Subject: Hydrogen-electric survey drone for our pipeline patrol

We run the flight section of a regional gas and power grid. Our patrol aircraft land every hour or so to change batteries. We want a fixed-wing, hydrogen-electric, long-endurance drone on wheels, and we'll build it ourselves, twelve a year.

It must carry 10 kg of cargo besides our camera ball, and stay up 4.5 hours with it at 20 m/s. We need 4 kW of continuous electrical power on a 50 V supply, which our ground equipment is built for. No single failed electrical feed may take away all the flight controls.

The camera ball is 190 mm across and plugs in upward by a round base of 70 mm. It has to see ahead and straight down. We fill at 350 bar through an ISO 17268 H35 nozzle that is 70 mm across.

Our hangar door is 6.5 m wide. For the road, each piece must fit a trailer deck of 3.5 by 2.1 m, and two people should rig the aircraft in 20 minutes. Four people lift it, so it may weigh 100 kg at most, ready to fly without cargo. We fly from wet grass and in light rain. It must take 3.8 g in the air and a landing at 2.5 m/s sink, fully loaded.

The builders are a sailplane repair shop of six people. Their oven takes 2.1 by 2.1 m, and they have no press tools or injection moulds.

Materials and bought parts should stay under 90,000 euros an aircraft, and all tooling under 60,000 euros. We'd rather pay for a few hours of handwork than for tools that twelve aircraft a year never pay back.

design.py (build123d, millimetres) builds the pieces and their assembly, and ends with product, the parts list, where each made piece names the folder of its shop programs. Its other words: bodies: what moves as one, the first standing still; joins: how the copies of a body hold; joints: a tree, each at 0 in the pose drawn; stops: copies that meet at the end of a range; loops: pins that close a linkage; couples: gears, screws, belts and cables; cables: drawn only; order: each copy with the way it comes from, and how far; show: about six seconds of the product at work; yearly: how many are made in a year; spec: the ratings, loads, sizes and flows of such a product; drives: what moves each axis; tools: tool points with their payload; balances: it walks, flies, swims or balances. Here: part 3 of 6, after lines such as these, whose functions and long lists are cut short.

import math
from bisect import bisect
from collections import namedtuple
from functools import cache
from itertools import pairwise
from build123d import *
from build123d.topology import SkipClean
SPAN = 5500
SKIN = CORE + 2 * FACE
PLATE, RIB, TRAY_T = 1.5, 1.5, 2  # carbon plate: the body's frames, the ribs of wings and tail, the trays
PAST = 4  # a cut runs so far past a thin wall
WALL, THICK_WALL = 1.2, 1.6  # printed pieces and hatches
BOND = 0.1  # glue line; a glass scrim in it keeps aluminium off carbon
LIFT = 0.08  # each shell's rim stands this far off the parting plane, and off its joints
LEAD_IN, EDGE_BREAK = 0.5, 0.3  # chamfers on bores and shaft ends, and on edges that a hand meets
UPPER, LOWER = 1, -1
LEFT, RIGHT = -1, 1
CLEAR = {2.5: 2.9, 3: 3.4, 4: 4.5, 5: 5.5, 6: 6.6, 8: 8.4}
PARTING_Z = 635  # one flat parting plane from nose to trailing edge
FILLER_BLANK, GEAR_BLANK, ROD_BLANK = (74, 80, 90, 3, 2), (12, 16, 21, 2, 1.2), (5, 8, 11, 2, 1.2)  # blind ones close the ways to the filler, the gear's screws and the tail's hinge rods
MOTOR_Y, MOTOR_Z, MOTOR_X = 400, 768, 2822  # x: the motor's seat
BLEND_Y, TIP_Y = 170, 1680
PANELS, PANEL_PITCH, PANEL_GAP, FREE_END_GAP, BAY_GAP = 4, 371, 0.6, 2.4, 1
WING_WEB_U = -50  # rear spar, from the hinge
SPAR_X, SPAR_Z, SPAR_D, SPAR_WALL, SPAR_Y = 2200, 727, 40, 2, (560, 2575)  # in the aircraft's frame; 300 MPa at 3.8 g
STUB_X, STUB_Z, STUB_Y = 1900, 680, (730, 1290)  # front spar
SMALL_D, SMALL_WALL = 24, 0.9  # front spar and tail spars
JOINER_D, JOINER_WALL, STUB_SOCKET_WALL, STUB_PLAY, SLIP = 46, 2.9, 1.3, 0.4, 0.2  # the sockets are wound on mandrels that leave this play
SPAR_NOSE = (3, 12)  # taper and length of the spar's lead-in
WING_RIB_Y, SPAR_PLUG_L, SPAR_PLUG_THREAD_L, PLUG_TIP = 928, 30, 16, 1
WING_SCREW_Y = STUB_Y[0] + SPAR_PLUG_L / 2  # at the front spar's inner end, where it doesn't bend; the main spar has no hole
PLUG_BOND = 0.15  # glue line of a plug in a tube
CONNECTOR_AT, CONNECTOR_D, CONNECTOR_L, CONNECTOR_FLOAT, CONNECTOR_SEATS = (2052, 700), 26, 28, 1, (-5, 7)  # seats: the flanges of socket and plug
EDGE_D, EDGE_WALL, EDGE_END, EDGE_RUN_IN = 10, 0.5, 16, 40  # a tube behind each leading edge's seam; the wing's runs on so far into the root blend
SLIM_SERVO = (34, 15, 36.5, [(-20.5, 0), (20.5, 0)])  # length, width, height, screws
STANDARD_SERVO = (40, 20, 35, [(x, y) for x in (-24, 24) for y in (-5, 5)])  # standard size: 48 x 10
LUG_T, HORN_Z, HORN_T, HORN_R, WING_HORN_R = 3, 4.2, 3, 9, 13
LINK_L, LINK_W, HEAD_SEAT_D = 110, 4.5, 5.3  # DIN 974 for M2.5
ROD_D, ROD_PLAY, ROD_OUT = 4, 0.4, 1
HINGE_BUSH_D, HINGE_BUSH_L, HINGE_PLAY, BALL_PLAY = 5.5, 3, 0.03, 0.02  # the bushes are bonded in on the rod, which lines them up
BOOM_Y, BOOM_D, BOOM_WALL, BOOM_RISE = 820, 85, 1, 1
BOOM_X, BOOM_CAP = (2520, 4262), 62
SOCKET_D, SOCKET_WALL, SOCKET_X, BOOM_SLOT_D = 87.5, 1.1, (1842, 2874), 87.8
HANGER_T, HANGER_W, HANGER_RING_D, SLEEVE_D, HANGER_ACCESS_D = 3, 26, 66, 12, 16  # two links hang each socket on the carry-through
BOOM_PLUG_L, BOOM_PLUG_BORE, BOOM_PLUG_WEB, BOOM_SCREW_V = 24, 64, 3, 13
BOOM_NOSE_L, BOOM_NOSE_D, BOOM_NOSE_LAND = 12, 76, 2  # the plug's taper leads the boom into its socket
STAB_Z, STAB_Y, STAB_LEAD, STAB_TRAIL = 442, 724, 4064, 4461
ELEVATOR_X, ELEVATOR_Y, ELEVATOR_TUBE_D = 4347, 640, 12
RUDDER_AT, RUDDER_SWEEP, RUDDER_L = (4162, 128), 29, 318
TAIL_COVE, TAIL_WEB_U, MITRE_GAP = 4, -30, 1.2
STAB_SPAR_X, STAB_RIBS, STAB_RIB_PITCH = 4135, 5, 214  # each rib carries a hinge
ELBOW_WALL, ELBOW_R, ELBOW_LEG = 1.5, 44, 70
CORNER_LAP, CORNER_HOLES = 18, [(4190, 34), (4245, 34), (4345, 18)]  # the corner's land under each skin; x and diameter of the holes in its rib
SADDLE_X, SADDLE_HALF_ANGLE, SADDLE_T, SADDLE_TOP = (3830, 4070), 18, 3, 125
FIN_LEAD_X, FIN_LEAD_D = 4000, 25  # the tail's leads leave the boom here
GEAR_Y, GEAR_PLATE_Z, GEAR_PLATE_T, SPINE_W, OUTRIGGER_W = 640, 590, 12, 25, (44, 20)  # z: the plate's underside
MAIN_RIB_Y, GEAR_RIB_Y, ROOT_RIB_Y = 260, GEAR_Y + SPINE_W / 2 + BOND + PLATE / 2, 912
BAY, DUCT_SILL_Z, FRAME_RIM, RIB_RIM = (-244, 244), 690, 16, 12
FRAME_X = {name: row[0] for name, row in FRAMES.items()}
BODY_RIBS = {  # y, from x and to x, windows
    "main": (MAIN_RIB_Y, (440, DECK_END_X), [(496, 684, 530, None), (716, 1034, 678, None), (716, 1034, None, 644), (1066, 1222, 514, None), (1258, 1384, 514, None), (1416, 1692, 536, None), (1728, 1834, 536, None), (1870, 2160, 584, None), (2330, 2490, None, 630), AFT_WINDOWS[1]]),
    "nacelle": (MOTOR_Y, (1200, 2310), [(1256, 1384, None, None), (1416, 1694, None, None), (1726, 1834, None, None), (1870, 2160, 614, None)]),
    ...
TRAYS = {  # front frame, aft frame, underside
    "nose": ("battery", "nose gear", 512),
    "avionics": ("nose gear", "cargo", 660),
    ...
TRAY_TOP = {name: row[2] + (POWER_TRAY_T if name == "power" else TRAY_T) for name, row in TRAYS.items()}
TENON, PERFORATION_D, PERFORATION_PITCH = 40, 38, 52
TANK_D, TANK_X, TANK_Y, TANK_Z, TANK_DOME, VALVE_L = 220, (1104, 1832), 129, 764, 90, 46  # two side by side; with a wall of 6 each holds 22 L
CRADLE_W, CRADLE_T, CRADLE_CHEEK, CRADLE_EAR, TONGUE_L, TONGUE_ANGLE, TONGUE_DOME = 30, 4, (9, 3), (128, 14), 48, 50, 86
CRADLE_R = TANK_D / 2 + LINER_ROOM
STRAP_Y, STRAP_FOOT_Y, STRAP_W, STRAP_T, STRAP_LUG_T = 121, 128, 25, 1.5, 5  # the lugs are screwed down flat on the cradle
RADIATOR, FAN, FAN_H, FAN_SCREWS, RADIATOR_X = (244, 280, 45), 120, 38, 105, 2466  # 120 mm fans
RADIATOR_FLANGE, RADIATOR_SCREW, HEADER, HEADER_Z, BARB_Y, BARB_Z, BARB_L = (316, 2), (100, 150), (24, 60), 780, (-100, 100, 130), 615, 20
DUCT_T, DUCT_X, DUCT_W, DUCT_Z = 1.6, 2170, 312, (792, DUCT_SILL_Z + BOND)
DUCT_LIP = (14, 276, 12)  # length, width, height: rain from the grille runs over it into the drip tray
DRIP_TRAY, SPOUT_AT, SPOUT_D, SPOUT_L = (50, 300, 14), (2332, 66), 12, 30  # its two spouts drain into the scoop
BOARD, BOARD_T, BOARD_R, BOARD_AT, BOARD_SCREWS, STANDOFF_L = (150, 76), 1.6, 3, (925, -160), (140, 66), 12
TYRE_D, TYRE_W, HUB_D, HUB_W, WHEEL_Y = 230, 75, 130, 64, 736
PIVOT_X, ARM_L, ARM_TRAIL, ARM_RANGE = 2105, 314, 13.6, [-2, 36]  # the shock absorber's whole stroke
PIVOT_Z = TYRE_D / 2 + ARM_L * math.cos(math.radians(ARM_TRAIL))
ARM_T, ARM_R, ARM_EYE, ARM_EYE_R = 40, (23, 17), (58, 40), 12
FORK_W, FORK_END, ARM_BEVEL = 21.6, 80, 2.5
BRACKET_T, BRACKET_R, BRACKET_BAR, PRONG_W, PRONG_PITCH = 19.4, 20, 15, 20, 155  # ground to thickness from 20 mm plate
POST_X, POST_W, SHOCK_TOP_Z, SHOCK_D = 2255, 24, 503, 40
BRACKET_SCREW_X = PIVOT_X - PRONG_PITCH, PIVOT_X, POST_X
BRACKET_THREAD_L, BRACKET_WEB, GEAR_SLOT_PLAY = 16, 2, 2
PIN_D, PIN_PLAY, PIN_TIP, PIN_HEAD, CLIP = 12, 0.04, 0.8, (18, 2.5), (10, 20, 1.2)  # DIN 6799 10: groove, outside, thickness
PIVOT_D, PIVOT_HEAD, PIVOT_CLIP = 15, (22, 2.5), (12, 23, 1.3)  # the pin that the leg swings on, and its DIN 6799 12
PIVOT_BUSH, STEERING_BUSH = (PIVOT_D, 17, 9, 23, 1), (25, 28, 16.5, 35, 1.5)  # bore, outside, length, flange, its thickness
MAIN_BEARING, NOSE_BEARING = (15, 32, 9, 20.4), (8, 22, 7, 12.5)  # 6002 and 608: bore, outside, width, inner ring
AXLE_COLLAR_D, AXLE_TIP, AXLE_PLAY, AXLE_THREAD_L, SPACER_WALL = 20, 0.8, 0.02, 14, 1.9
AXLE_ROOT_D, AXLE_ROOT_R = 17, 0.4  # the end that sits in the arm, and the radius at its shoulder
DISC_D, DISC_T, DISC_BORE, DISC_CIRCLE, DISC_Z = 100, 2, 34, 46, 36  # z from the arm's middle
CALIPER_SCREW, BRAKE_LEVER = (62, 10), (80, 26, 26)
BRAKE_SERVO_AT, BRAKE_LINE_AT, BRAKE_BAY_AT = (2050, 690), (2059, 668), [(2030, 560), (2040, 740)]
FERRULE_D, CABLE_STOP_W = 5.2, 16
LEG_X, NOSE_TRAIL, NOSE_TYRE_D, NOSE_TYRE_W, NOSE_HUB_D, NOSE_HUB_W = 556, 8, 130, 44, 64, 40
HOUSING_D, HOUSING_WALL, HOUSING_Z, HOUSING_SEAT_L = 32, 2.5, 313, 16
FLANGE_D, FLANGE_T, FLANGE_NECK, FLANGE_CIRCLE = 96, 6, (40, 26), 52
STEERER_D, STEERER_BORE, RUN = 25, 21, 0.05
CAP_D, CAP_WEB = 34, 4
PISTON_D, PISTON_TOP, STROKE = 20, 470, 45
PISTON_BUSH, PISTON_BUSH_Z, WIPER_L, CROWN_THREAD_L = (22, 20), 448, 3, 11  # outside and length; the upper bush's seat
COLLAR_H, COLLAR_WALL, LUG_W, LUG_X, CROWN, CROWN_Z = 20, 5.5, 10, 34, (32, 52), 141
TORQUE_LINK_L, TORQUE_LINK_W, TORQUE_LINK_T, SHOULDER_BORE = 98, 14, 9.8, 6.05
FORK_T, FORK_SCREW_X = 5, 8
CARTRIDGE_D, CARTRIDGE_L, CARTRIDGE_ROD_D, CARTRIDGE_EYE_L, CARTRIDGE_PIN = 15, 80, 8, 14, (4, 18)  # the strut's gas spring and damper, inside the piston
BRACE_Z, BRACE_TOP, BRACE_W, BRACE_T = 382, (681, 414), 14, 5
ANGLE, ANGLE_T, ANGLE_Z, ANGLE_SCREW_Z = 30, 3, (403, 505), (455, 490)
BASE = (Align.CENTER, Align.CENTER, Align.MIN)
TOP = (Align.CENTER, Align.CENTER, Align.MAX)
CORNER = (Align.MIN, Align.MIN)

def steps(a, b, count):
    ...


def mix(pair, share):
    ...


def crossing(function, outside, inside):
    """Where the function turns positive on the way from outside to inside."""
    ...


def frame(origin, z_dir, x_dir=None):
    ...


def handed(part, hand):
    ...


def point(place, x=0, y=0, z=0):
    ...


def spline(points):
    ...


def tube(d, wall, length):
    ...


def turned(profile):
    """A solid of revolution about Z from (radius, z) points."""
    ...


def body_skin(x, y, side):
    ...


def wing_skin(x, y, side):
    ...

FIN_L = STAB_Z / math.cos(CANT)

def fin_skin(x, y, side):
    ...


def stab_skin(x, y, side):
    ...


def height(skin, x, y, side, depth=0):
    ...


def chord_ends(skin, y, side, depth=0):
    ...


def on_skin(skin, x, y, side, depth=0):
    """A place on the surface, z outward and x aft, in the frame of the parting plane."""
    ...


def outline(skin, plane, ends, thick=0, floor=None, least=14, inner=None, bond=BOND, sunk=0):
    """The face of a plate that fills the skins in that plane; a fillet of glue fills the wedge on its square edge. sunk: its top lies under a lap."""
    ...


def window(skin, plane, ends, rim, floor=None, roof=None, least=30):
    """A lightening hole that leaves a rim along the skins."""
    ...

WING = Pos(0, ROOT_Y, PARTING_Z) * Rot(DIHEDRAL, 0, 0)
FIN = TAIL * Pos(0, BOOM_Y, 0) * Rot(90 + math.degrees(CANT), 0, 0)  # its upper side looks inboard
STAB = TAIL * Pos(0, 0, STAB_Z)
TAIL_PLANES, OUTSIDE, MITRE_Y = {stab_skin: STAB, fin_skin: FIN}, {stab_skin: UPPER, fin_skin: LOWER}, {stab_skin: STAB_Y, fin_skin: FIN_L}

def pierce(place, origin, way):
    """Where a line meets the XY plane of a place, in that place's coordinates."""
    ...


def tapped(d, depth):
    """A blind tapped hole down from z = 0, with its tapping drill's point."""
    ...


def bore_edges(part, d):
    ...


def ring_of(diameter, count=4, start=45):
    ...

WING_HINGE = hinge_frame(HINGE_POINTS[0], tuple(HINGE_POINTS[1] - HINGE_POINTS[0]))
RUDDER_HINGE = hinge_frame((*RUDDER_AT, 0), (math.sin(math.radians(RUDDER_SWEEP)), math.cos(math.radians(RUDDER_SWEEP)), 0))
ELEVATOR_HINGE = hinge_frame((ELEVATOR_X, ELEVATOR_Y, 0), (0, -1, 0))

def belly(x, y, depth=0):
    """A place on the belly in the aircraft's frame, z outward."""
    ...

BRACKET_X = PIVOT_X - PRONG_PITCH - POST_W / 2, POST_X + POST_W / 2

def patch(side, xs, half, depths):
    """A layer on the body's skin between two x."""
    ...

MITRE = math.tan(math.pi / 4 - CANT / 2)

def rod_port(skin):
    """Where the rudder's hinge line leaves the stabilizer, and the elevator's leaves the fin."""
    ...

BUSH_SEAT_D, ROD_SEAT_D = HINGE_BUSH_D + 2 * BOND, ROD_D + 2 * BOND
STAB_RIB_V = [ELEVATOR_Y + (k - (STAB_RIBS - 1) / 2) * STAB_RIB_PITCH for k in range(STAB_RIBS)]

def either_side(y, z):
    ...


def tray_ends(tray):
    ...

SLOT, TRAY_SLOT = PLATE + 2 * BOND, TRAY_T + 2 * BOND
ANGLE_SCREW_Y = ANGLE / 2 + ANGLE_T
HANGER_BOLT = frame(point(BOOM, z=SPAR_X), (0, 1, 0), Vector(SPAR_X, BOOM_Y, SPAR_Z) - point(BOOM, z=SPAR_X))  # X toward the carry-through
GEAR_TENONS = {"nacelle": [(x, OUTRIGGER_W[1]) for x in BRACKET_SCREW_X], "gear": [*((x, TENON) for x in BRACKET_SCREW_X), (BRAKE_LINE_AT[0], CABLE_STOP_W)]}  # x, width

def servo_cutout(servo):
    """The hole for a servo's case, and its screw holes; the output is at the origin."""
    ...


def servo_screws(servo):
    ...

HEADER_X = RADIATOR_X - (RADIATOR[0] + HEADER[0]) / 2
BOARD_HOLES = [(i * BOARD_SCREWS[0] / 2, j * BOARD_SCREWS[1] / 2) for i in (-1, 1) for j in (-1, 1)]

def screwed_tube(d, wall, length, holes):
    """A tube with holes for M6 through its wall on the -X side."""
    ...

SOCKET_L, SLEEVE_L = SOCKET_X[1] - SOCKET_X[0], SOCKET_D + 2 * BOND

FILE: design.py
def make_boom_socket():
    with BuildPart() as part:
        add(screwed_tube(SOCKET_D, SOCKET_WALL, SOCKET_L, [BOOM_X[0] + BOOM_SCREW_V - SOCKET_X[0]]))
        with Locations((0, 0, SPAR_X - SOCKET_X[0])):
            Cylinder((SLEEVE_D + BOND) / 2, 2 * SOCKET_D, rotation=(90, 0, 0), mode=Mode.SUBTRACT)
    return part.part


def make_hanger_sleeve():
    return tube(SLEEVE_D, SPACER_WALL, SLEEVE_L)


def make_boom_hanger():
    """From its bolt along X to the carry-through."""
    reach = round(SPAR_Z - point(HANGER_BOLT).Z, 1)
    with BuildPart() as part:
        with BuildSketch():
            add(link_outline(reach, HANGER_W))
            Circle(CLEAR[8] / 2, mode=Mode.SUBTRACT)
            with Locations((reach, 0)):
                Circle(HANGER_RING_D / 2)
                Circle(JOINER_D / 2 + BOND, mode=Mode.SUBTRACT)
        extrude(amount=HANGER_T)
    return part.part


def make_socket_bulkhead():
    with BuildPart() as part:
        with BuildSketch():
            Circle(SOCKET_D / 2 - SOCKET_WALL - BOND)
            Circle(CONNECTOR_D / 2 + BOND, mode=Mode.SUBTRACT)
        extrude(amount=PLATE)
    return part.part


# ---------------------------------------------------------------- inside the wings and the tail: a rib's X is aft, its Z along the hinge
def slanted_hole(d, place, way):
    """The diameter of the round hole that lets a tube through a rib at a slant."""
    cos = abs(Plane(place).z_dir.dot(Vector(way)))
    return math.ceil(10 * (d + RIB * math.sqrt(max(1 - cos * cos, 0))) / cos + 0.5) / 10


def edge_line(skin, ys):
    """The middle of the tube behind a straight leading edge."""
    a, b = (Vector(chord_ends(skin, y, UPPER)[0], y) for y in ys)
    inward = (b - a).normalized().cross(Vector(0, 0, SKIN + BOND + EDGE_D / 2))
    return Edge.make_line(a + inward, b + inward)


@cache
def edge_path(skin):
    """From the tip inward."""
    short = CORNER_LAP + EDGE_D
    line = edge_line(skin, {wing_skin: (BLEND_Y, TIP_Y - EDGE_END), fin_skin: (BOOM_D / 2 + EDGE_END, FIN_L - short), stab_skin: (short - STAB_Y, STAB_Y - short)}[skin])
    return Edge.make_line(line @ 0 + (line % 0) * round(line.length), line @ 0 - (line % 0) * EDGE_RUN_IN * (skin is wing_skin))


def make_edge_tube(skin):
    return tube(EDGE_D, EDGE_WALL, edge_path(skin).length)


def edge_start(skin):
    return frame(edge_path(skin) @ 0, edge_path(skin) % 0, (0, 0, 1))


def hinge_rib(skin, place, end, web, tubes, windows, servo=None, eye=0, start=-800):
    """A rib that ends at the rear spar, in a lug with an eye for the hinge, or at the trailing edge."""
    plane, path = Plane(place), edge_path(skin)
    past = lambda t: plane.to_local_coords(path @ t).Z
    with BuildPart() as part:
        with BuildSketch(Plane.XY.offset(-RIB / 2)):
            add(outline(skin, plane, (start, end), RIB, least=8, inner=web - 20))
            if eye:
                if end < 0:
                    with Locations((end / 2, 0)):
                        SlotCenterToCenter(-end, 14)
                Circle(eye / 2, mode=Mode.SUBTRACT)
            with Locations((web, BOND)):
                Rectangle(RIB + 2 * BOND, 200, align=(Align.CENTER, Align.MAX), mode=Mode.SUBTRACT)
            if past(0) * past(1) < 0:  # a notch for the leading edge's tube
                t = crossing(past, *sorted((0, 1), key=past))
                middle, slant = plane.to_local_coords(path @ t), abs(plane.z_dir.dot(path % t))
                with Locations((middle.X + (EDGE_D + RIB * math.sqrt(max(1 - slant**2, 0))) / (2 * slant) + BOND / 4 - 2 * EDGE_D, middle.Y)):
                    SlotOverall(4 * EDGE_D, EDGE_D + BOND, mode=Mode.SUBTRACT)
            for spot, d in tubes:
                with Locations(spot):
                    Circle(d / 2, mode=Mode.SUBTRACT)
            for ends in windows:
                add(window(skin, plane, ends, RIB_RIM, least=18), mode=Mode.SUBTRACT)
            if servo:
                with Locations((-LINK_L, 0)):
                    add(servo_cutout(servo), mode=Mode.SUBTRACT)
        extrude(amount=RIB)
    return part.part

WING_RIBS = [WING_HINGE * Pos(0, 0, k * PANEL_PITCH / 2 - RIB / 2) for k in range(2 * PANELS + 1)]
SPANWISE = (0, 1, 0)


def make_wing_rib(k):
    """Every other rib carries the hinge rod and a servo."""
    place, last = WING_RIBS[k], k == 2 * PANELS
    spar, stub = (pierce(WING * place, (x, 0, z), SPANWISE) for x, z in ((SPAR_X, SPAR_Z), (STUB_X, STUB_Z)))
    tubes = [(spar, slanted_hole(SPAR_D, WING * place, SPANWISE))] + [(stub, slanted_hole(SMALL_D, WING * place, SPANWISE))] * (k < 2)
    windows = [(stub[0] + 26 if k < 2 else -800, spar[0] - 34)] * (k < 2 * PANELS - 1) + [(spar[0] + 34, WING_WEB_U - 18)] * (k % 2) + [(24, 150)] * (k == 0)
    end = 260 if k == 0 or last else WING_WEB_U + (12 if k % 2 else 26)
    return hinge_rib(wing_skin, place, end, WING_WEB_U, tubes, windows, None if k % 2 or last else SLIM_SERVO, 0 if k % 2 else BUSH_SEAT_D if end < 0 else ROD_SEAT_D)


WING_ROOT_RIB = WING.inverse() * frame((0, WING_RIB_Y, 0), (0, -1, 0), (1, 0, 0))


def make_wing_root_rib():
    plane = Plane(WING_ROOT_RIB)
    with BuildPart() as part:
        with BuildSketch(Plane.XY.offset(-PLATE / 2)):
            add(outline(wing_skin, plane, (1700, 2800), PLATE, least=12))
            for ends in [*(row[:2] for row in BODY_RIBS["root"][2]), (2600, 2700)]:
                add(window(wing_skin, plane, ends, FRAME_RIM, least=20), mode=Mode.SUBTRACT)
            for spot, d in (((SPAR_X, SPAR_Z), SPAR_D), ((STUB_X, STUB_Z), SMALL_D), (CONNECTOR_AT, CONNECTOR_D)):
                with Locations(spot):
                    Circle(d / 2 + BOND, mode=Mode.SUBTRACT)
        extrude(amount=PLATE)
    return part.part


def web_place(hinge, u):
    """A rear spar's place: X along the hinge, Y as the ribs'."""
    return hinge * frame((u, 0, 0), (-1, 0, 0), (0, 0, 1))


def rear_spar(skin, hinge, u, ends, ribs, links, mitres=()):
    """It drops into the ribs; notches beside them let the pushrods through. mitres: the hands at which it ends in a corner of the tail."""
    with BuildPart() as part:
        with BuildSketch(Plane.XY.offset(-RIB / 2)):
            add(outline(skin, Plane(web_place(hinge, u)), ends, RIB))
            with Locations([(v, 0) for v in ribs]):
                Rectangle(RIB + 2 * BOND, 200, align=(Align.CENTER, Align.MIN), mode=Mode.SUBTRACT)
            for v, way in links:
                with Locations((v + way * 5, 4)):
                    Rectangle(12, 200, align=(Align.CENTER, Align.MIN), mode=Mode.SUBTRACT)
            for hand in mitres:
                corners = [(0, hand * (MITRE_Y[skin] - 2 * RIB + MITRE * z + past), OUTSIDE[skin] * z) for z, past in ((-TENON, 0), (TENON, 0), (TENON, 100), (-TENON, 100))]
                Polygon(*(pierce(web_place(hinge, u), p, (1, 0, 0)) for p in corners), align=None, mode=Mode.SUBTRACT)
        extrude(amount=RIB)
    return part.part


def make_wing_rear_spar():
    ribs = [k * PANEL_PITCH / 2 - RIB / 2 for k in range(2 * PANELS + 1)]
    return rear_spar(wing_skin, WING_HINGE, WING_WEB_U, (-14, ribs[-1] + 6), ribs, [(k * PANEL_PITCH, 1) for k in range(PANELS)])


def make_wing_spar():
    return tube(SPAR_D, SPAR_WALL, SPAR_Y[1] - SPAR_Y[0])


def make_spar_nose():
    """It is bonded in the spar's inner end, and leads it into the carry-through."""
    r, spigot, (taper, length) = SPAR_D / 2 - SLIP, SPAR_D / 2 - SPAR_WALL - BOND, SPAR_NOSE
    return turned([(r - taper, -length), (r, 0), (spigot, 0), (spigot, length), (spigot - 2 * THICK_WALL, length), (spigot - 2 * THICK_WALL, -length)])


def make_stub_spar():
    return screwed_tube(SMALL_D, SMALL_WALL, STUB_Y[1] - STUB_Y[0], [WING_SCREW_Y - STUB_Y[0]])


SPAR_PLUG_D, BOOM_PLUG_D = SMALL_D - 2 * (SMALL_WALL + PLUG_BOND), BOOM_D - 2 * (BOOM_WALL + PLUG_BOND)


def make_spar_plug():
    r = SPAR_PLUG_D / 2
    with BuildPart() as part:
        Cylinder(r, SPAR_PLUG_L, align=BASE)
        chamfer(part.edges().filter_by(GeomType.CIRCLE), PLUG_TIP)
        with Locations(Pos(-r, 0, SPAR_PLUG_L / 2) * Rot(0, -90, 0)):
            add(tapped(6, SPAR_PLUG_THREAD_L), mode=Mode.SUBTRACT)
    return part.part


def make_boom():
    with BuildPart() as part:
        add(screwed_tube(BOOM_D, BOOM_WALL, BOOM_X[1] - BOOM_X[0], [BOOM_SCREW_V]))
        with Locations(Pos(0, 0, FIN_LEAD_X - BOOM_X[0]) * Rot(0, 90, 0)):
            Cylinder(FIN_LEAD_D / 2, BOOM_D, align=BASE, mode=Mode.SUBTRACT)
    return part.part


def make_boom_plug():
    """Its shoulder lies on the boom's end."""
    r, seat, web = BOOM_PLUG_D / 2, CONNECTOR_D / 2 + BOND, BOOM_PLUG_WEB - BOOM_NOSE_L
    nose = [(seat, -BOOM_NOSE_L), (BOOM_NOSE_D / 2, -BOOM_NOSE_L), ((BOOM_D - SLIP) / 2, -BOOM_NOSE_LAND), ((BOOM_D - SLIP) / 2, 0)]
    with BuildPart() as part:
        add(turned([*nose, (r, 0), (r, BOOM_PLUG_L - PLUG_TIP), (r - PLUG_TIP, BOOM_PLUG_L), (BOOM_PLUG_BORE / 2, BOOM_PLUG_L), (BOOM_PLUG_BORE / 2, web), (seat, web)]))
        with Locations(Pos(0, 0, BOOM_SCREW_V) * Rot(0, -90, 0)):
            Cylinder(3, BOOM_D, align=BASE, mode=Mode.SUBTRACT)
    return part.part


def make_boom_cap():
    r, spigot = BOOM_D / 2, BOOM_D / 2 - BOOM_WALL - BOND
    with BuildPart() as part:
        with BuildSketch(Plane.XZ):
            Ellipse(r, BOOM_CAP)
            Ellipse(spigot - WALL, BOOM_CAP - 2, mode=Mode.SUBTRACT)
            Rectangle(BOOM_D, BOOM_D, align=CORNER, mode=Mode.INTERSECT)
            with Locations((spigot, 0)):
                Rectangle(WALL, 16, align=(Align.MAX, Align.MAX))
        revolve(axis=Axis.Z)
    return part.part


FIN_RIB_V = (-RIB / 2, RUDDER_L / 2, RUDDER_L + RIB / 2)
FIN_WAY = Plane(RUDDER_HINGE).z_dir
FIN_SPAR_U = Plane(RUDDER_HINGE).to_local_coords(Vector(STAB_SPAR_X, FIN_L, 0)).X


def make_fin_rib(k):
    place = RUDDER_HINGE * Pos(0, 0, FIN_RIB_V[k])
    tubes = [((FIN_SPAR_U, 0), SMALL_D + 2 * BOND)] * (k < 2)
    return hinge_rib(fin_skin, place, TAIL_WEB_U + 10 if k == 1 else 130, TAIL_WEB_U, tubes, [[(-85, -46)], [(FIN_SPAR_U + 26, TAIL_WEB_U - 16)], []][k], None if k else STANDARD_SERVO, 0 if k == 1 else ROD_SEAT_D, -400 if k < 2 else TAIL_WEB_U - 10)


def make_fin_rear_spar():
    return rear_spar(fin_skin, RUDDER_HINGE, TAIL_WEB_U, (-40, RUDDER_L + 56), FIN_RIB_V, [(0, 1)], [RIGHT])


FIN_CORNER = Vector(STAB_SPAR_X, FIN_L, 0)
FIN_SPAR_FOOT = FIN_CORNER - FIN_WAY * ((FIN_L - BOOM_D / 2 - 12) / FIN_WAY.Y)
ELBOW_TURN = math.acos(-(Plane(FIN).from_local_coords(FIN_WAY) - point(FIN)).Y)
ELBOW_REACH = ELBOW_R * math.tan(ELBOW_TURN / 2) + 3  # from the corner to the spars' ends
FIN_SPAR_L = round((FIN_CORNER - FIN_SPAR_FOOT).length - ELBOW_REACH)
STAB_SPAR_L = 2 * round(STAB_Y - ELBOW_REACH)


def make_fin_spar():
    return tube(SMALL_D, SMALL_WALL, FIN_SPAR_L)


def make_fin_saddle():
    """In the fin's frame: it is bonded on the boom and takes the fin's spar."""
    r, socket = BOOM_D / 2 + BOND, frame(FIN_SPAR_FOOT, FIN_WAY, (0, 0, 1))
    top = FIN_SPAR_FOOT + FIN_WAY * ((SADDLE_TOP - FIN_SPAR_FOOT.Y) / FIN_WAY.Y)
    with BuildPart() as part:
        with BuildSketch(Plane.YZ.offset(SADDLE_X[0])):
            Circle(r + SADDLE_T)
            Polygon((0, 0), *((BOOM_D, k * BOOM_D * math.tan(math.radians(SADDLE_HALF_ANGLE))) for k in (-1, 1)), align=None, mode=Mode.INTERSECT)
        extrude(amount=SADDLE_X[1] - SADDLE_X[0])
        with BuildSketch(Plane.XY.offset(-SADDLE_T / 2)):
            Polygon((SADDLE_X[0] + 4, r + 1), (FIN_LEAD_X - 12, r + 1), tuple(top - FIN_WAY * 12)[:2], align=None)
        extrude(amount=SADDLE_T)
        with Locations(socket * Pos(0, 0, -36)):
            Cylinder(SMALL_D / 2 + SADDLE_T, (top - FIN_SPAR_FOOT).length + 36, align=BASE)
        with Locations(socket * Pos(0, 0, -BOND)):
            Cylinder(SMALL_D / 2 + BOND, SADDLE_TOP, align=BASE, mode=Mode.SUBTRACT)
        with Locations(Pos(SADDLE_X[0] - 20, 0) * Rot(0, 90, 0)):
            Cylinder(r, 300, align=BASE, mode=Mode.SUBTRACT)
        with Locations(Pos(FIN_LEAD_X, 0) * Rot(-90, 0, 0)):
            Cylinder(7, r + 6, align=BASE, mode=Mode.SUBTRACT)
    return part.part


def make_tail_elbow():
    """It runs along X to the corner at the origin, and turns toward Y."""
    out = ELBOW_R * math.tan(ELBOW_TURN / 2)
    with BuildPart() as part:
        with BuildLine():
            Line((-out - ELBOW_LEG, 0), (-out, 0))
            bend = JernArc((-out, 0), (1, 0), ELBOW_R, math.degrees(ELBOW_TURN))
            Line(bend @ 1, bend @ 1 + (bend % 1) * ELBOW_LEG)
        with BuildSketch(Plane.YZ.offset(-out - ELBOW_LEG)):
            Circle(ELBOW_D / 2)
            Circle(ELBOW_D / 2 - ELBOW_WALL, mode=Mode.SUBTRACT)
        sweep()
    return part.part


ELBOW_D = SMALL_D - 2 * SMALL_WALL - SLIP
MITRE_WAY = Vector(0, 1, -MITRE).normalized()
TAIL_CORNER = STAB * frame((mix((STAB_LEAD, STAB_TRAIL), 0.5), STAB_Y, 0), MITRE_WAY, (1, 0, 0)) * Rot(0, 0, 45)  # Z is square to the mitre; it lies across the printer's diagonal
ELBOW = frame(point(FIN, *FIN_CORNER), Vector(SPANWISE).cross(point(FIN) - point(FIN, *FIN_WAY)), SPANWISE)
ELBOW_CENTRE = ELBOW * Pos(-ELBOW_R * math.tan(ELBOW_TURN / 2), ELBOW_R) * Rot(0, 0, math.degrees(ELBOW_TURN / 2))  # X runs as the bend's middle does


def mitre_section(skin, depth, short):
    """In the corner's frame: the section of fin or stabilizer, so deep under the skin and so far short of the mitre."""
    points = []
    for t in steps(-1, 1, 32):
        y = MITRE_Y[skin]
        for _ in range(8):
            lead, trail = chord_ends(skin, y, UPPER, depth)
            x = mix((lead, trail - PAST), t * t * (1.6 - 0.6 * abs(t)))
            z = math.copysign(height(skin, x, y, UPPER, depth) + LIFT, t) if t else 0
            y = MITRE_Y[skin] - short + MITRE * z
        points.append(point(TAIL_CORNER.inverse() * TAIL_PLANES[skin], x, y, OUTSIDE[skin] * z))
    return Wire([spline(points), Edge.make_line(points[-1], points[0])])


def corner_spigot(skin, hinge, way):
    """It runs along the hinge between the skins; two cheeks take the rear spar."""
    hinge = TAIL_CORNER.inverse() * TAIL_PLANES[skin] * hinge
    toward, depth = Plane(hinge).z_dir * way, SKIN + 2 * BOND
    cheeks = web_place(hinge, TAIL_WEB_U) * Box(SPAN, BOOM_D, RIB + 2 * (BOND + THICK_WALL), mode=Mode.PRIVATE)
    with BuildPart() as part:
        extrude(Face(mitre_section(skin, depth, MITRE_GAP / 2)), CORNER_LAP, dir=toward)
        add(Solid.extrude(Face(mitre_section(skin, depth + WALL, 0)), toward * 2 * CORNER_LAP) - cheeks, mode=Mode.SUBTRACT)
        with Locations(web_place(hinge, TAIL_WEB_U)):
            Box(SPAN, BOOM_D, RIB + 2 * BOND, mode=Mode.SUBTRACT)
        if skin is fin_skin:
            with Locations(hinge * Pos(TAIL_WEB_U - 12, 0, RUDDER_L + RIB + BOND)):
                Box(BOOM_D, BOOM_D, BOOM_D, align=(Align.MIN, *TOP[1:]), mode=Mode.SUBTRACT)
    return part.part


def make_tail_corner(hand):
    """A rib in the mitre, flush with the four skins, which are bonded on its two spigots."""
    with BuildPart() as part:
        add(Solid.make_loft([mitre_section(skin, 0, MITRE_GAP - 4 * BOND) for skin in TAIL_PLANES], ruled=True))
        add(corner_spigot(stab_skin, ELEVATOR_HINGE, 1))
        add(corner_spigot(fin_skin, RUDDER_HINGE, -1))
        for x, d in CORNER_HOLES:
            with Locations(point(TAIL_CORNER.inverse() * STAB, x, STAB_Y)):
                Cylinder(d / 2, PAST, mode=Mode.SUBTRACT)
        with Locations(TAIL_CORNER.inverse() * ELBOW_CENTRE * Pos(0, -ELBOW_R) * Rot(0, 90, 0)):
            Cylinder(ELBOW_D / 2 + 2, CORNER_LAP, mode=Mode.SUBTRACT)
        with Locations([TAIL_CORNER.inverse() * place * on_skin(skin, *rod_port(skin), OUTSIDE[skin]) for skin, place in TAIL_PLANES.items()]):
            Cylinder(ROD_BLANK[2] / 2 + 1, 2 * PAST, mode=Mode.SUBTRACT)
    return handed(part.part, hand)


def make_stabilizer_rib(end):
    spar = STAB_SPAR_X - ELEVATOR_X
    windows = [(spar + 24, -LINK_L - 42), (-85, -46)] if end else [(spar + 26, TAIL_WEB_U - 16)]
    return hinge_rib(stab_skin, ELEVATOR_HINGE, 130 if end else TAIL_WEB_U + 10, TAIL_WEB_U, [((spar, 0), SMALL_D + 2 * BOND)], windows, SLIM_SERVO if end else None, ROD_SEAT_D if end else BUSH_SEAT_D)


def make_stabilizer_rear_spar():
    span = 2 * ELEVATOR_Y
    return rear_spar(stab_skin, ELEVATOR_HINGE, TAIL_WEB_U, (-100, span + 100), [-RIB / 2, *STAB_RIB_V, span + RIB / 2], [(0, 1), (span, -1)], [LEFT, RIGHT])


def make_stabilizer_spar():
    return tube(SMALL_D, SMALL_WALL, STAB_SPAR_L)


# ---------------------------------------------------------------- main gear: flat pieces lie about their middle plane
ARM_WAY = (math.sin(math.radians(ARM_TRAIL)), 0, -math.cos(math.radians(ARM_TRAIL)))
PIVOT = frame((PIVOT_X, GEAR_Y, PIVOT_Z), (0, -1, 0), (1, 0, 0))
ARM = frame(point(PIVOT), (0, -1, 0), ARM_WAY)
AXLE = frame(point(ARM, ARM_L), (0, 1, 0), -Vector(ARM_WAY))  # X up the arm, Z outboard
SHOCK_ENDS = point(ARM, *ARM_EYE), Vector(POST_X, GEAR_Y, SHOCK_TOP_Z)
SHOCK_L = (SHOCK_ENDS[1] - SHOCK_ENDS[0]).length
SHOCK = frame(SHOCK_ENDS[0], SHOCK_ENDS[1] - SHOCK_ENDS[0], (0, 1, 0)) * Rot(0, 0, 90)
HUB_Z = WHEEL_Y - GEAR_Y


def make_gear_plate():
    """X and Y are the aircraft's. Its outriggers carry the wheel's overhang across to the nacelle rib."""
    inboard, outboard, (root_w, tip_w) = MOTOR_Y - PLATE / 2, GEAR_RIB_Y + PLATE / 2, OUTRIGGER_W
    with BuildPart() as part:
        with BuildSketch(Plane.XY.offset(-GEAR_PLATE_T / 2)):
            with Locations((mix(BRACKET_X, 0.5), GEAR_Y)):
                Rectangle(POST_X - BRACKET_SCREW_X[0] + root_w, SPINE_W)
            for x in BRACKET_SCREW_X:
                side = [(tip_w / 2, inboard), (tip_w / 2, inboard + PLATE + PAST), (root_w / 2, GEAR_Y - SPINE_W / 2)]
                Polygon(*((x + u, y) for u, y in side), *((x - u, y) for u, y in side[::-1]), align=None)
            for x, width in GEAR_TENONS["gear"]:
                with Locations((x, GEAR_Y)):
                    Rectangle(width, (BRAKE_LINE_AT[1] if width == CABLE_STOP_W else outboard) - GEAR_Y, align=(Align.CENTER, Align.MIN))
            with Locations(BRAKE_LINE_AT):  # the flanged ferrule of the brake cable's housing stops under this hole
                Circle(CABLE_STOP_W / 2)
                Circle(FERRULE_D / 2, mode=Mode.SUBTRACT)
            with Locations([(x, GEAR_Y) for x in BRACKET_SCREW_X]):
                Circle(CLEAR[8] / 2, mode=Mode.SUBTRACT)
        extrude(amount=GEAR_PLATE_T)
    return part.part


SHOCK_EYE, BRACKET_TOP = (POST_X - PIVOT_X, SHOCK_TOP_Z - PIVOT_Z), GEAR_PLATE_Z - PIVOT_Z


def bracket_skin(x):
    """Where the bracket leaves the belly."""
    return x, round(point(belly(PIVOT_X + x, GEAR_Y)).Z - PIVOT_Z) - 1


def bracket_pocket():
    with BuildSketch() as sketch:
        Polygon(bracket_skin(BRACKET_X[0] - PIVOT_X + 1.6 * BRACKET_BAR), (-PRONG_W / 2, 0.7 * BRACKET_R), bracket_skin(-PRONG_W / 2), align=None)
        fillet(sketch.vertices(), 6)
    return sketch.sketch


def bracket_outline():
    """The tapered plate and the shock post hang from one bar, which lies in the belly, so the shock's thrust closes in this piece."""
    (front, aft), half, skin = (x - PIVOT_X for x in BRACKET_X), PRONG_W / 2, bracket_skin
    with BuildSketch() as sketch:
        Polygon((front, BRACKET_TOP), skin(front), (-0.6 * BRACKET_R, -0.8 * BRACKET_R), (BRACKET_R, 0), (half, 2 * BRACKET_R), skin(half), skin(aft - POST_W), (aft - POST_W, SHOCK_EYE[1]), (aft, SHOCK_EYE[1]), (aft, BRACKET_TOP), align=None)
        Circle(BRACKET_R)
        with Locations(SHOCK_EYE):
            Circle(POST_W / 2)
            Circle(PIN_D / 2, mode=Mode.SUBTRACT)
        Circle(PIVOT_D / 2, mode=Mode.SUBTRACT)
        with BuildSketch(mode=Mode.SUBTRACT) as hole:
            corners = [skin(x) for x in (front + 2 * BRACKET_BAR + 4, -half - 4)]
            Polygon(*((x, y + BRACKET_BAR) for x, y in corners), *((x, BRACKET_TOP - BRACKET_BAR) for x, _ in corners[::-1]), align=None)
            fillet(hole.vertices(), 6)
    return sketch.sketch


def make_gear_bracket(hand):
    """The plate is pocketed from inboard."""
    with BuildPart() as part:
        with BuildSketch(Plane.XY.offset(-BRACKET_T / 2)):
            add(bracket_outline())
        extrude(amount=BRACKET_T)
        chamfer([edge for face in part.faces().filter_by(Axis.Z) for edge in face.outer_wire().edges()], EDGE_BREAK)
        extrude(Pos(0, 0, hand * (BRACKET_WEB - BRACKET_T / 2)) * bracket_pocket(), BRACKET_T, dir=(0, 0, hand), mode=Mode.SUBTRACT)
        chamfer(bore_edges(part, PIVOT_D) + bore_edges(part, PIN_D), LEAD_IN)
        with Locations([Pos(x - PIVOT_X, BRACKET_TOP) * Rot(-90, 0, 0) for x in BRACKET_SCREW_X]):
            add(tapped(8, BRACKET_THREAD_L), mode=Mode.SUBTRACT)
    return part.part


def arm_outline():
    with BuildSketch() as sketch:
        lean = math.asin((ARM_R[0] - ARM_R[1]) / ARM_L)
        edge = [Vector(x + r * math.sin(lean), r * math.cos(lean)) for x, r in zip((0, ARM_L), ARM_R)]
        with BuildLine():
            Line(*edge)
            ThreePointArc(edge[1], (ARM_L + ARM_R[1], 0), (edge[1].X, -edge[1].Y))
            Line(*((p.X, -p.Y) for p in edge))
            ThreePointArc(edge[0], (-ARM_R[0], 0), (edge[0].X, -edge[0].Y))
        make_face()
        with Locations((ARM_EYE[0], ARM_EYE[1] / 2)):
            SlotCenterToCenter(ARM_EYE[1], 2 * ARM_EYE_R, rotation=90)
        fillet([v for v in sketch.vertices() if abs(v.X - ARM_EYE[0]) < ARM_EYE_R + 1 and 0 < v.Y < ARM_EYE[1] - 1], 9)
    return sketch.sketch


CALIPER_SCREWS = [(CALIPER_SCREW[0], k * CALIPER_SCREW[1]) for k in (-1, 1)]
ARM_HOLES = [(PIN_D, [ARM_EYE]), (PIVOT_BUSH[1], [(0, 0)]), (AXLE_ROOT_D, [(ARM_L, 0)]), (CLEAR[5], [(ARM_L - x, y) for x, y in CALIPER_SCREWS])]
ARM_BORES = sorted({d for d, _ in ARM_HOLES[:-1]})  # reamed


def make_trailing_arm():
    """The pivot's bushes sit in the fork's cheeks, wide apart against the wheel's overhang."""
    with BuildPart() as part:
        with BuildSketch(Plane.XY.offset(-ARM_T / 2)):
            add(arm_outline())
        extrude(amount=ARM_T)
        chamfer([edge for edge in part.edges() if edge.bounding_box().size.Z < 1], ARM_BEVEL)
        for d, places in ARM_HOLES:
            with Locations(places):
                Cylinder(d / 2, ARM_T, mode=Mode.SUBTRACT)
        chamfer([edge for d in ARM_BORES for edge in bore_edges(part, d)], LEAD_IN)
        with BuildSketch(Plane.XZ.offset(-ARM_L / 2)):
            SlotOverall(2 * FORK_END, FORK_W)
        extrude(amount=ARM_L, mode=Mode.SUBTRACT)
    return part.part


PIN_GROOVE_Z, PIN_GROOVE_PLAY, PIN_L = ARM_T + 0.3, 0.05, ARM_T + 4


def make_gear_pin(d, head, clip):
    r, (head_d, head_l), groove = (d - PIN_PLAY) / 2, head, clip[0] / 2
    near, far = PIN_GROOVE_Z, PIN_GROOVE_Z + clip[2] + PIN_GROOVE_PLAY
    return turned([(0, -head_l), (head_d / 2, -head_l), (head_d / 2, 0), (r, 0), (r, near), (groove, near), (groove, far), (r, far), (r, PIN_L - PIN_TIP), (r - PIN_TIP, PIN_L), (0, PIN_L)])


AXLE_Z = -ARM_T / 2 + 0.5, ARM_T / 2, HUB_Z - HUB_W / 2, HUB_Z + HUB_W / 2 - 0.5  # end, collar's two faces, end


def make_axle():
    r, slim = MAIN_BEARING[0] / 2, (AXLE_ROOT_D - AXLE_PLAY) / 2
    a, b, c, d = AXLE_Z
    with BuildPart() as part:
        add(turned([(0, a), (slim - AXLE_TIP, a), (slim, a + AXLE_TIP), (slim, b), (AXLE_COLLAR_D / 2, b), (AXLE_COLLAR_D / 2, c), (r, c), (r, d - AXLE_TIP), (r - AXLE_TIP, d), (0, d)]))
        fillet(max(bore_edges(part, 2 * slim), key=lambda edge: edge.center().Z), AXLE_ROOT_R)
        with Locations(Pos(0, 0, d), Pos(0, 0, a) * Rot(180, 0, 0)):
            add(tapped(6, AXLE_THREAD_L), mode=Mode.SUBTRACT)
    return part.part


def make_spacer(bearing, length):
    return tube(bearing[0] + 4, SPACER_WALL, length)


def make_brake_disc():
    with BuildPart() as part:
        with BuildSketch():
            Circle(DISC_D / 2)
            Circle(DISC_BORE / 2, mode=Mode.SUBTRACT)
            with Locations(ring_of(DISC_CIRCLE)):
                Circle(CLEAR[4] / 2, mode=Mode.SUBTRACT)
            with Locations(ring_of(DISC_D - 12, 12, 0) + ring_of(DISC_D - 26, 12, 15)):
                Circle(2.5, mode=Mode.SUBTRACT)
        extrude(amount=DISC_T)
    return part.part


# ---------------------------------------------------------------- nose gear: Z up the leg
FLANGE_Z = TRAYS["nose"][2]
CAP_TOP = TRAY_TOP["nose"] + LUG_T + HORN_Z + HORN_T
CAP_Z = FLANGE_Z + STEERING_BUSH[4] + 0.2
COLLAR_Z = HOUSING_Z - STEERING_BUSH[4] - 0.1 - COLLAR_H
STEERER_Z = COLLAR_Z + WIPER_L
STEERER_L = round(CAP_TOP - CAP_WEB - STEERER_Z, 1)
STEERER_SEATS = PISTON_BUSH[1], round(CAP_TOP - CAP_WEB - PISTON_BUSH_Z, 1)
CARTRIDGE_PIN_AT = frame((0, 0, -CARTRIDGE_L - CARTRIDGE_EYE_L / 2), (0, 1, 0))
NOSE_AXLE = frame((LEG_X + NOSE_TRAIL, 0, NOSE_TYRE_D / 2), (0, 1, 0), (1, 0, 0))


def seated_tube(d, wall, length, seat, depths):
    """A tube that is bored from its foot and its top for two bushes."""
    with BuildPart() as part:
        add(tube(d, wall, length))
        Cylinder(seat / 2, depths[0], align=BASE, mode=Mode.SUBTRACT)
        with Locations((0, 0, length)):
            Cylinder(seat / 2, depths[1], align=TOP, mode=Mode.SUBTRACT)
        chamfer([edge for edge in bore_edges(part, seat) if not 1 < edge.center().Z < length - 1], LEAD_IN)
    return part.part


def make_leg_housing():
    return seated_tube(HOUSING_D, HOUSING_WALL, FLANGE_Z - HOUSING_Z, STEERING_BUSH[1], (HOUSING_SEAT_L, HOUSING_SEAT_L))


def make_leg_flange():
    """From the tray, down."""
    bore, (neck, length) = (HOUSING_D + RUN) / 2, FLANGE_NECK
    with BuildPart() as part:
        add(turned([(bore, 0), (FLANGE_D / 2, 0), (FLANGE_D / 2, -FLANGE_T), (neck / 2, -FLANGE_T), (neck / 2, -length), (bore + LEAD_IN, -length), (bore, LEAD_IN - length)]))
        with Locations(ring_of(FLANGE_CIRCLE)):
            Cylinder(2, 4 * FLANGE_T, mode=Mode.SUBTRACT)
    return part.part


CAP_SET_Z, CAP_SET_HOLE = -CAP_WEB - 4, 4.1
CAP_SETS = [Pos(0, 0, CAP_SET_Z) * Rot(0, 90 * k, 0) for k in (-1, 1)]
STEERER_HOLES = [Pos(0, 0, STEERER_L + CAP_WEB) * place for place in CAP_SETS] + [Pos(0, 0, COLLAR_H / 2 - WIPER_L) * Rot(0, 90, 0)]


def make_steering_tube():
    """The set screws of cap and collar pass through its wall."""
    with BuildPart() as part:
        add(seated_tube(STEERER_D - RUN, (STEERER_D - RUN - STEERER_BORE) / 2, STEERER_L, PISTON_BUSH[0], STEERER_SEATS))
        with Locations(STEERER_HOLES):
            Cylinder(CAP_SET_HOLE / 2, STEERER_D, align=BASE, mode=Mode.SUBTRACT)
    return part.part


def make_steering_cap():
    """From its top, down."""
    low = CAP_Z - CAP_TOP
    with BuildPart() as part:
        add(turned([(CLEAR[4] / 2, 0), (CAP_D / 2, 0), (CAP_D / 2, low), (STEERER_D / 2 + LEAD_IN, low), (STEERER_D / 2, low + LEAD_IN), (STEERER_D / 2, -CAP_WEB), (CLEAR[4] / 2, -CAP_WEB)]))
        with Locations((HORN_R, 0)):
            Cylinder(1.25, CAP_WEB, align=TOP, mode=Mode.SUBTRACT)
        with Locations(CAP_SETS):
            Cylinder(2, CAP_D, align=BASE, mode=Mode.SUBTRACT)
    return part.part


def make_piston():
    """From its top, down."""
    with BuildPart() as part:
        Cylinder(PISTON_D / 2, PISTON_TOP - CROWN_Z, align=TOP)
        chamfer(part.edges().filter_by(GeomType.CIRCLE), LEAD_IN)
        Cylinder((CARTRIDGE_D + SLIP) / 2, CARTRIDGE_L, align=TOP, mode=Mode.SUBTRACT)
        Cylinder((CARTRIDGE_ROD_D + SLIP) / 2, CARTRIDGE_L + CARTRIDGE_EYE_L + 1, align=TOP, mode=Mode.SUBTRACT)
        with Locations(CARTRIDGE_PIN_AT):
            Cylinder(CARTRIDGE_PIN[0] / 2, 2 * PISTON_D, mode=Mode.SUBTRACT)
    return part.part


def lugged_outline(hub, low, high):
    """A hub with a lug that points forward, between two y."""
    with BuildSketch() as sketch:
        add(hub)
        with Locations((0, low)):
            Rectangle(LUG_X + 8, high - low, align=(Align.MAX, Align.MIN))
        fillet([v for v in sketch.vertices() if -LUG_X < v.X < 0 and min(abs(v.Y - low), abs(v.Y - high)) < 0.01], 4.2)
    return sketch.sketch


def collar_outline(bore):
    return lugged_outline(Face(Wire.make_circle(bore / 2 + COLLAR_WALL)), 0, LUG_W)


def make_collar(bore):
    with BuildPart() as part:
        with BuildSketch(Plane.XY.offset(-COLLAR_H / 2)):
            add(collar_outline(bore))
            Circle(bore / 2, mode=Mode.SUBTRACT)
        extrude(amount=COLLAR_H)
        chamfer(bore_edges(part, bore), LEAD_IN)
        with Locations(Pos(-LUG_X, 0) * Rot(90, 0, 0)):
            Cylinder(2.5, 4 * LUG_W, mode=Mode.SUBTRACT)
        with Locations(Rot(0, 90, 0)):
            Cylinder(2, bore, align=BASE, mode=Mode.SUBTRACT)
    return part.part


def crown_outline():
    block = Face.make_rect(*CROWN)
    return lugged_outline(block.fillet_2d(3, block.vertices()), -(LUG_W + TORQUE_LINK_T) / 2, -(LUG_W - TORQUE_LINK_T) / 2)


CROWN_SCREWS = [frame((i * FORK_SCREW_X, j * CROWN[1] / 2, 0), (0, j, 0)) for j in (-1, 1) for i in (-1, 1)]


def make_fork_crown():
    with BuildPart() as part:
        with BuildSketch(Plane.XY.offset(-COLLAR_H / 2)):
            add(crown_outline())
            Circle((PISTON_D + RUN) / 2, mode=Mode.SUBTRACT)
        extrude(amount=COLLAR_H)
        chamfer(bore_edges(part, PISTON_D + RUN), LEAD_IN)
        with Locations(Pos(-LUG_X, 0) * Rot(90, 0, 0)):
            Cylinder(SHOULDER_BORE / 2, 4 * LUG_W, mode=Mode.SUBTRACT)
        with Locations(Rot(0, 90, 0)):
            Cylinder(2, CROWN[0], align=BASE, mode=Mode.SUBTRACT)
        with Locations(CROWN_SCREWS):
            add(tapped(5, CROWN_THREAD_L), mode=Mode.SUBTRACT)
    return part.part


def make_fork_plate():
    """X aft and Y up from the crown's middle."""
    axle, half = (NOSE_TRAIL, NOSE_TYRE_D / 2 - CROWN_Z - COLLAR_H / 2), CROWN[0] / 2
    with BuildPart() as part:
        with BuildSketch(Plane.XY.offset(-FORK_T / 2)):
            RectangleRounded(2 * half, COLLAR_H, 3)
            Polygon((-half, 0), (axle[0] - 11, axle[1]), (axle[0] + 11, axle[1]), (half, 0), align=None)
            with Locations(axle):
                Circle(11)
                Circle(CLEAR[8] / 2, mode=Mode.SUBTRACT)
            with Locations(either_side(FORK_SCREW_X, 0)):
                Circle(CLEAR[5] / 2, mode=Mode.SUBTRACT)
        extrude(amount=FORK_T)
    return part.part


def link_outline(length, width):
    with BuildSketch() as sketch:
        with Locations((length / 2, 0)):
            SlotCenterToCenter(length, width)
    return sketch.sketch


def make_torque_link():
    """It turns on a shoulder screw at the origin; the next one is screwed into its far end."""
    with BuildPart() as part:
        with BuildSketch(Plane.XY.offset(-TORQUE_LINK_T / 2)):
            add(link_outline(TORQUE_LINK_L, TORQUE_LINK_W))
            Circle(SHOULDER_BORE / 2, mode=Mode.SUBTRACT)
            with Locations((TORQUE_LINK_L, 0)):
                Circle(2.5, mode=Mode.SUBTRACT)
        extrude(amount=TORQUE_LINK_T)
    return part.part


LINK_TOP, LINK_FOOT = Vector(LEG_X - LUG_X, 0, COLLAR_Z + COLLAR_H / 2), Vector(LEG_X - LUG_X, 0, CROWN_Z + COLLAR_H / 2)
KNEE = (LINK_TOP + LINK_FOOT) / 2 - Vector(math.sqrt(TORQUE_LINK_L**2 - (LINK_TOP.Z - LINK_FOOT.Z) ** 2 / 4), 0, 0)
BRACE_ENDS = Vector(LEG_X + LUG_X, 0, BRACE_Z), Vector(BRACE_TOP[0], 0, BRACE_TOP[1])
ANGLE_X = FRAME_X["nose gear"] - PLATE / 2


def make_drag_brace():
    length = (BRACE_ENDS[1] - BRACE_ENDS[0]).length
    with BuildPart() as part:
        with BuildSketch(Plane.XY.offset(-BRACE_T / 2)):
            add(link_outline(length, BRACE_W))
            with Locations((0, 0), (length, 0)):
                Circle(CLEAR[5] / 2, mode=Mode.SUBTRACT)
        extrude(amount=BRACE_T)
    return part.part

ANGLE_HOLES = [(CLEAR[4], frame((ANGLE_SCREW_Y, 0, z), (0, -1, 0))) for z in ANGLE_SCREW_Z] + [(CLEAR[5], frame((0, ANGLE_X - BRACE_TOP[0], BRACE_TOP[1]), (-1, 0, 0)))]


def make_brace_angle():
    """Its heel is the Z axis; the leg along X lies on the frame."""
    with BuildPart() as part:
        with BuildSketch(Plane.XY.offset(ANGLE_Z[0])):
            Rectangle(ANGLE, ANGLE_T, align=CORNER)
            Rectangle(ANGLE_T, ANGLE, align=CORNER)
        extrude(amount=ANGLE_Z[1] - ANGLE_Z[0])
        for d, place in ANGLE_HOLES:
            with Locations(place):
                Cylinder(d / 2, 4 * ANGLE_T, mode=Mode.SUBTRACT)
    return part.part


# ---------------------------------------------------------------- mounts of the power plant
def make_tank_cradle():
    """Y up, Z toward the tank's end. Its tongue lies on the dome and stops the tank; its cheek passes that to the frame."""
    r, dome = CRADLE_R, TANK_X[1] - TANK_DOME - FRAME_X["aft cradle"]
    with BuildPart() as part:
        with BuildSketch(Plane.YZ.rotated((0, 0, -TONGUE_ANGLE / 2))):
            with Locations((0, dome)):
                Ellipse(r + CRADLE_T, TONGUE_DOME + CRADLE_T)
                Ellipse(r, TONGUE_DOME, mode=Mode.SUBTRACT)  # its tip leaves the tank room to grow when it is filled
                Rectangle(TANK_D, TONGUE_L, align=CORNER, mode=Mode.INTERSECT)
            with Locations((r, 0)):
                Rectangle(CRADLE_T, dome, align=CORNER)
        revolve(axis=Axis.Z, revolution_arc=TONGUE_ANGLE)
        with BuildSketch(Plane.XY.offset(-CRADLE_W / 2)):
            Circle(r + CRADLE_T)
            Rectangle(2 * CRADLE_EAR[0], 2 * CRADLE_EAR[1])
        extrude(amount=CRADLE_W)
        with BuildSketch(Plane.XY.offset(-SLOT / 2)):
            Circle(r + CRADLE_T + CRADLE_CHEEK[0])
        extrude(amount=-CRADLE_CHEEK[1])
        Cylinder(r, CRADLE_W, mode=Mode.SUBTRACT)
        split(bisect_by=Plane.XZ, keep=Keep.BOTTOM)
        with Locations([Pos(x, 0) * Rot(-90, 0, 0) for x in (-STRAP_Y, STRAP_Y)]):
            Cylinder(3, 11, align=BASE, mode=Mode.SUBTRACT)
    return part.part


FAN_Z = TRAYS["radiator"][2]
FAN_AT = [(RADIATOR_X + i * (FAN / 2 + 1), j * (FAN / 2 + 1)) for j in (-1, 1) for i in (-1, 1)]
FAN_HOLES = [(i * FAN_SCREWS / 2, j * FAN_SCREWS / 2) for i in (-1, 1) for j in (-1, 1)]
FAN_SCREW_AT = [(x + dx, y + dy) for x, y in FAN_AT for dx, dy in FAN_HOLES[::3]]


def make_duct():
    """In the upper shell's frame: from the rear spar frame's window, over the carry-through, up to the grille's front slots."""
    aft, (high, low) = FRAME_X["rear spar"] - PLATE / 2 - BOND, (z - PARTING_Z for z in DUCT_Z)
    top, (lip_l, lip_w, lip_h) = height(body_skin, DUCT_X, 0, UPPER) + 5, DUCT_LIP
    with BuildPart() as part:
        for wall, mode in ((0, Mode.ADD), (DUCT_T, Mode.SUBTRACT)):
            with BuildSketch(Plane.XZ):
                Polygon((DUCT_X + wall, top), (DUCT_X + wall, high + wall / 2), (aft, low + 1.4 * wall), (aft, top), align=None)
            extrude(amount=DUCT_W / 2 - wall, both=True, mode=mode)
        add(patch(UPPER, (DUCT_X - 12, aft + 12), DUCT_W / 2 + 12, (SKIN + BOND, -90)), mode=Mode.SUBTRACT)
        with Locations((aft - PAST, 0, low)):
            Box(PAST, DUCT_W, lip_h, align=(Align.MIN, *BASE[1:]))
            Box(*DUCT_LIP, align=(Align.MIN, *BASE[1:]))
        with BuildSketch(Plane.XZ):
            with Locations((aft, low)):
                Polygon((-lip_h, lip_h + DUCT_T), (0, DUCT_T), (lip_l, DUCT_T), (lip_l, lip_h + DUCT_T), align=None)
        extrude(amount=lip_w / 2 - DUCT_T, both=True, mode=Mode.SUBTRACT)
    return part.part


SPOUTS = [(SPOUT_AT[0], hand * SPOUT_AT[1]) for hand in (LEFT, RIGHT)]


def make_drip_tray():
    """X and Y are the aircraft's. It lies on the radiator tray, under the grille and round the header."""
    length, width, high = DRIP_TRAY
    with BuildPart() as part:
        for wall, mode in ((0, Mode.ADD), (WALL, Mode.SUBTRACT)):
            with BuildSketch(Plane.XY.offset(wall)):
                with Locations((tray_ends("radiator")[0] + length / 2, 0)):
                    RectangleRounded(length - 2 * wall, width - 2 * wall, 6 - wall)
                with Locations((HEADER_X, 0)):
                    Circle(HEADER[0] / 2 + 1 + wall, mode=Mode.SUBTRACT)
            extrude(amount=high, mode=mode)
        with Locations(SPOUTS):
            Cylinder(SPOUT_D / 2, SPOUT_L, align=TOP)
            Cylinder(SPOUT_D / 2 - WALL, 2 * SPOUT_L, mode=Mode.SUBTRACT)
    return part.part


def make_servo_board():
    with BuildPart() as part:
        with BuildSketch():
            RectangleRounded(*BOARD, BOARD_R)
            with Locations(BOARD_HOLES):
                Circle(1.6, mode=Mode.SUBTRACT)
        extrude(amount=BOARD_T)
    return part.part


# ---------------------------------------------------------------- standard parts
CAP_HEAD = {2.5: (4.5, 2), 3: (5.5, 2.5), 4: (7, 3), 5: (8.5, 4), 6: (10, 5), 8: (13, 6)}  # ISO 4762: head, key
BUTTON_HEAD = {3: (5.7, 1.65, 2), 4: (7.6, 2.2, 2.5), 5: (9.5, 2.75, 3), 6: (10.5, 3.3, 4)}  # ISO 7380: head, height, key
LOCK_NUT = {4: (7, 3.2, 5), 5: (8, 4.7, 6.2), 8: (13, 6.8, 9.2)}  # ISO 10511: flats, hexagon, height


def socket_head(profile, key):
    top = max(z for _, z in profile)
    with BuildPart() as part:
        add(turned(profile))
        with BuildSketch(Plane.XY.offset(top)):
            RegularPolygon(key / 2, 6, major_radius=False)
        extrude(amount=-0.6 * key, mode=Mode.SUBTRACT)
    return part.part


def shank(d, length):
    return [(0, -length), (0.4 * d, -length), (d / 2, 0.1 * d - length), (d / 2, 0)]


@cache
def make_cap_screw(d, length):
    head, key = CAP_HEAD[d]
    return socket_head([*shank(d, length), (head / 2, 0), (head / 2, d), (0, d)], key)


@cache
def make_button_screw(d, length):
    head, high, key = BUTTON_HEAD[d]
    return socket_head([*shank(d, length), (head / 2, 0), (head / 2, 0.15 * high), (0.42 * head, 0.6 * high), (0.65 * key, high), (0, high)], key)


def make_set_screw(d, length):
    return socket_head([*shank(d, length), (0, 0)], d / 2)


def make_shoulder_screw():
    """ISO 7379 6 x 10, M5; the shoulder seats on z = 0."""
    return socket_head([(0, -9.5), (2.5, -9.5), (2.5, -2.4), (1.93, -2.4), (1.93, 0), (3, 0), (3, LUG_W), (5, LUG_W), (5, LUG_W + 4.5), (0, LUG_W + 4.5)], 3)


def make_dowel(d, length):
    return turned([(0, 0), (0.4 * d, 0), (d / 2, 0.1 * d), (d / 2, length - 0.1 * d), (0.4 * d, length), (0, length)])


def make_lock_nut(d):
    flats, hexagon, high = LOCK_NUT[d]
    with BuildPart() as part:
        with BuildSketch():
            RegularPolygon(flats / 2, 6, major_radius=False)
        extrude(amount=hexagon)
        Cylinder(0.46 * flats, high, align=BASE)
        Cylinder(d / 2, high, align=BASE, mode=Mode.SUBTRACT)
    return part.part


def make_panel_nut(d, flats):
    with BuildPart() as part:
        with BuildSketch():
            RegularPolygon(flats / 2, 6, major_radius=False)
            Circle(d / 2, mode=Mode.SUBTRACT)
        extrude(amount=3)
    return part.part


def make_large_washer(washer):
    bore, outside, thick = washer
    return tube(outside, (outside - bore) / 2, thick)


def make_insert(d, length):
    return turned([(d / 2, 0), (d / 2 + 0.5, 0), (d / 2 + 0.5, -length), (d / 2, -length)])


def make_grommet(sizes, blind=False):
    """About the middle of the skin; a blind one is closed on the outside."""
    bore, hole, flange, groove, lip = sizes
    side = [(hole / 2, groove / 2), (flange / 2, groove / 2), (flange / 2 - 1, groove / 2 + lip), (bore / 2, groove / 2 + lip)]
    outside = [*side[:3], (0, groove / 2 + lip), (0, groove / 2), (bore / 2, groove / 2)] if blind else side
    return turned(outside + [(r, -z) for r, z in side[::-1]])


def make_nut_plate():
    return turned([(1.5, 0), (10, 0), (10, 1), (3.5, 1), (3.5, 5), (1.5, 5)])


def make_standoff():
    with BuildPart() as part:
        with BuildSketch():
            RegularPolygon(2.75, 6, major_radius=False)
            Circle(1.5, mode=Mode.SUBTRACT)
        extrude(amount=STANDOFF_L)
    return part.part


def make_clip(clip):
    groove, outside, thick = clip
    with BuildPart() as part:
        with BuildSketch():
            Circle(outside / 2)
            Circle(groove / 2, mode=Mode.SUBTRACT)
            Rectangle(outside, 0.82 * groove, align=(Align.MIN, Align.CENTER), mode=Mode.SUBTRACT)
        extrude(amount=thick)
    return part.part


def make_bush(bush):
    bore, outside, length, flange, thick = bush
    r = bore / 2
    return turned([(r, thick), (flange / 2, thick), (flange / 2, 0), (outside / 2, 0), (outside / 2, thick - length + 0.8), (outside / 2 - 0.45, thick - length), (r, thick - length)])


def make_hinge_bush():
    return tube(HINGE_BUSH_D, (HINGE_BUSH_D - ROD_D - HINGE_PLAY) / 2, HINGE_BUSH_L)


def make_piston_bush():
    return tube(PISTON_BUSH[0], (PISTON_BUSH[0] - PISTON_D - 2 * RUN) / 2, PISTON_BUSH[1])


def make_wiper():
    r, lip = STEERER_D / 2, PISTON_D / 2
    return turned([(lip, 0), (r, 0), (r, WIPER_L), (lip + 1, WIPER_L), (lip, 1)])


def make_inner_ring(bearing):
    bore, _, width, ring = bearing
    return tube(ring, (ring - bore) / 2, width)


def make_outer_ring(bearing):
    _, outside, width, ring = bearing
    r, lip = ring / 2 + 0.1, outside / 2 - (outside - ring) / 4
    return turned([(r, 0.3), (lip, 0.3), (lip, 0), (outside / 2, 0), (outside / 2, width), (lip, width), (lip, width - 0.3), (r, width - 0.3)])


# ---------------------------------------------------------------- bought units
def make_servo_case(servo):
    """The lugs' upper faces lie on z = 0, the output is the Z axis."""
    length, width, high, screws = servo
    with BuildPart() as part:
        with Locations(((width - length) / 2, 0, HORN_Z - 1)):
            Box(length, width, high, align=TOP)
        with Locations(((width - length) / 2, 0, 0)):
            Box(2 * screws[-1][0] + 6, width, LUG_T, align=TOP)
        Cylinder(3, HORN_Z, align=BASE, mode=Mode.SUBTRACT)
        with Locations(servo_screws(servo)):
            Cylinder(1.25, LUG_T, align=TOP, mode=Mode.SUBTRACT)
    return part.part


def make_servo_horn(radii=(HORN_R,)):
    """On a 25-tooth spline."""
    with BuildPart() as part:
        Cylinder(2.95, HORN_Z, align=BASE)
        with BuildSketch(Plane.XY.offset(HORN_Z)):
            Circle(4.5)
            add(link_outline(max(radii), 6.4))
            with Locations([(r, 0) for r in radii]):
                Circle(1.25, mode=Mode.SUBTRACT)
        extrude(amount=HORN_T)
    return part.part
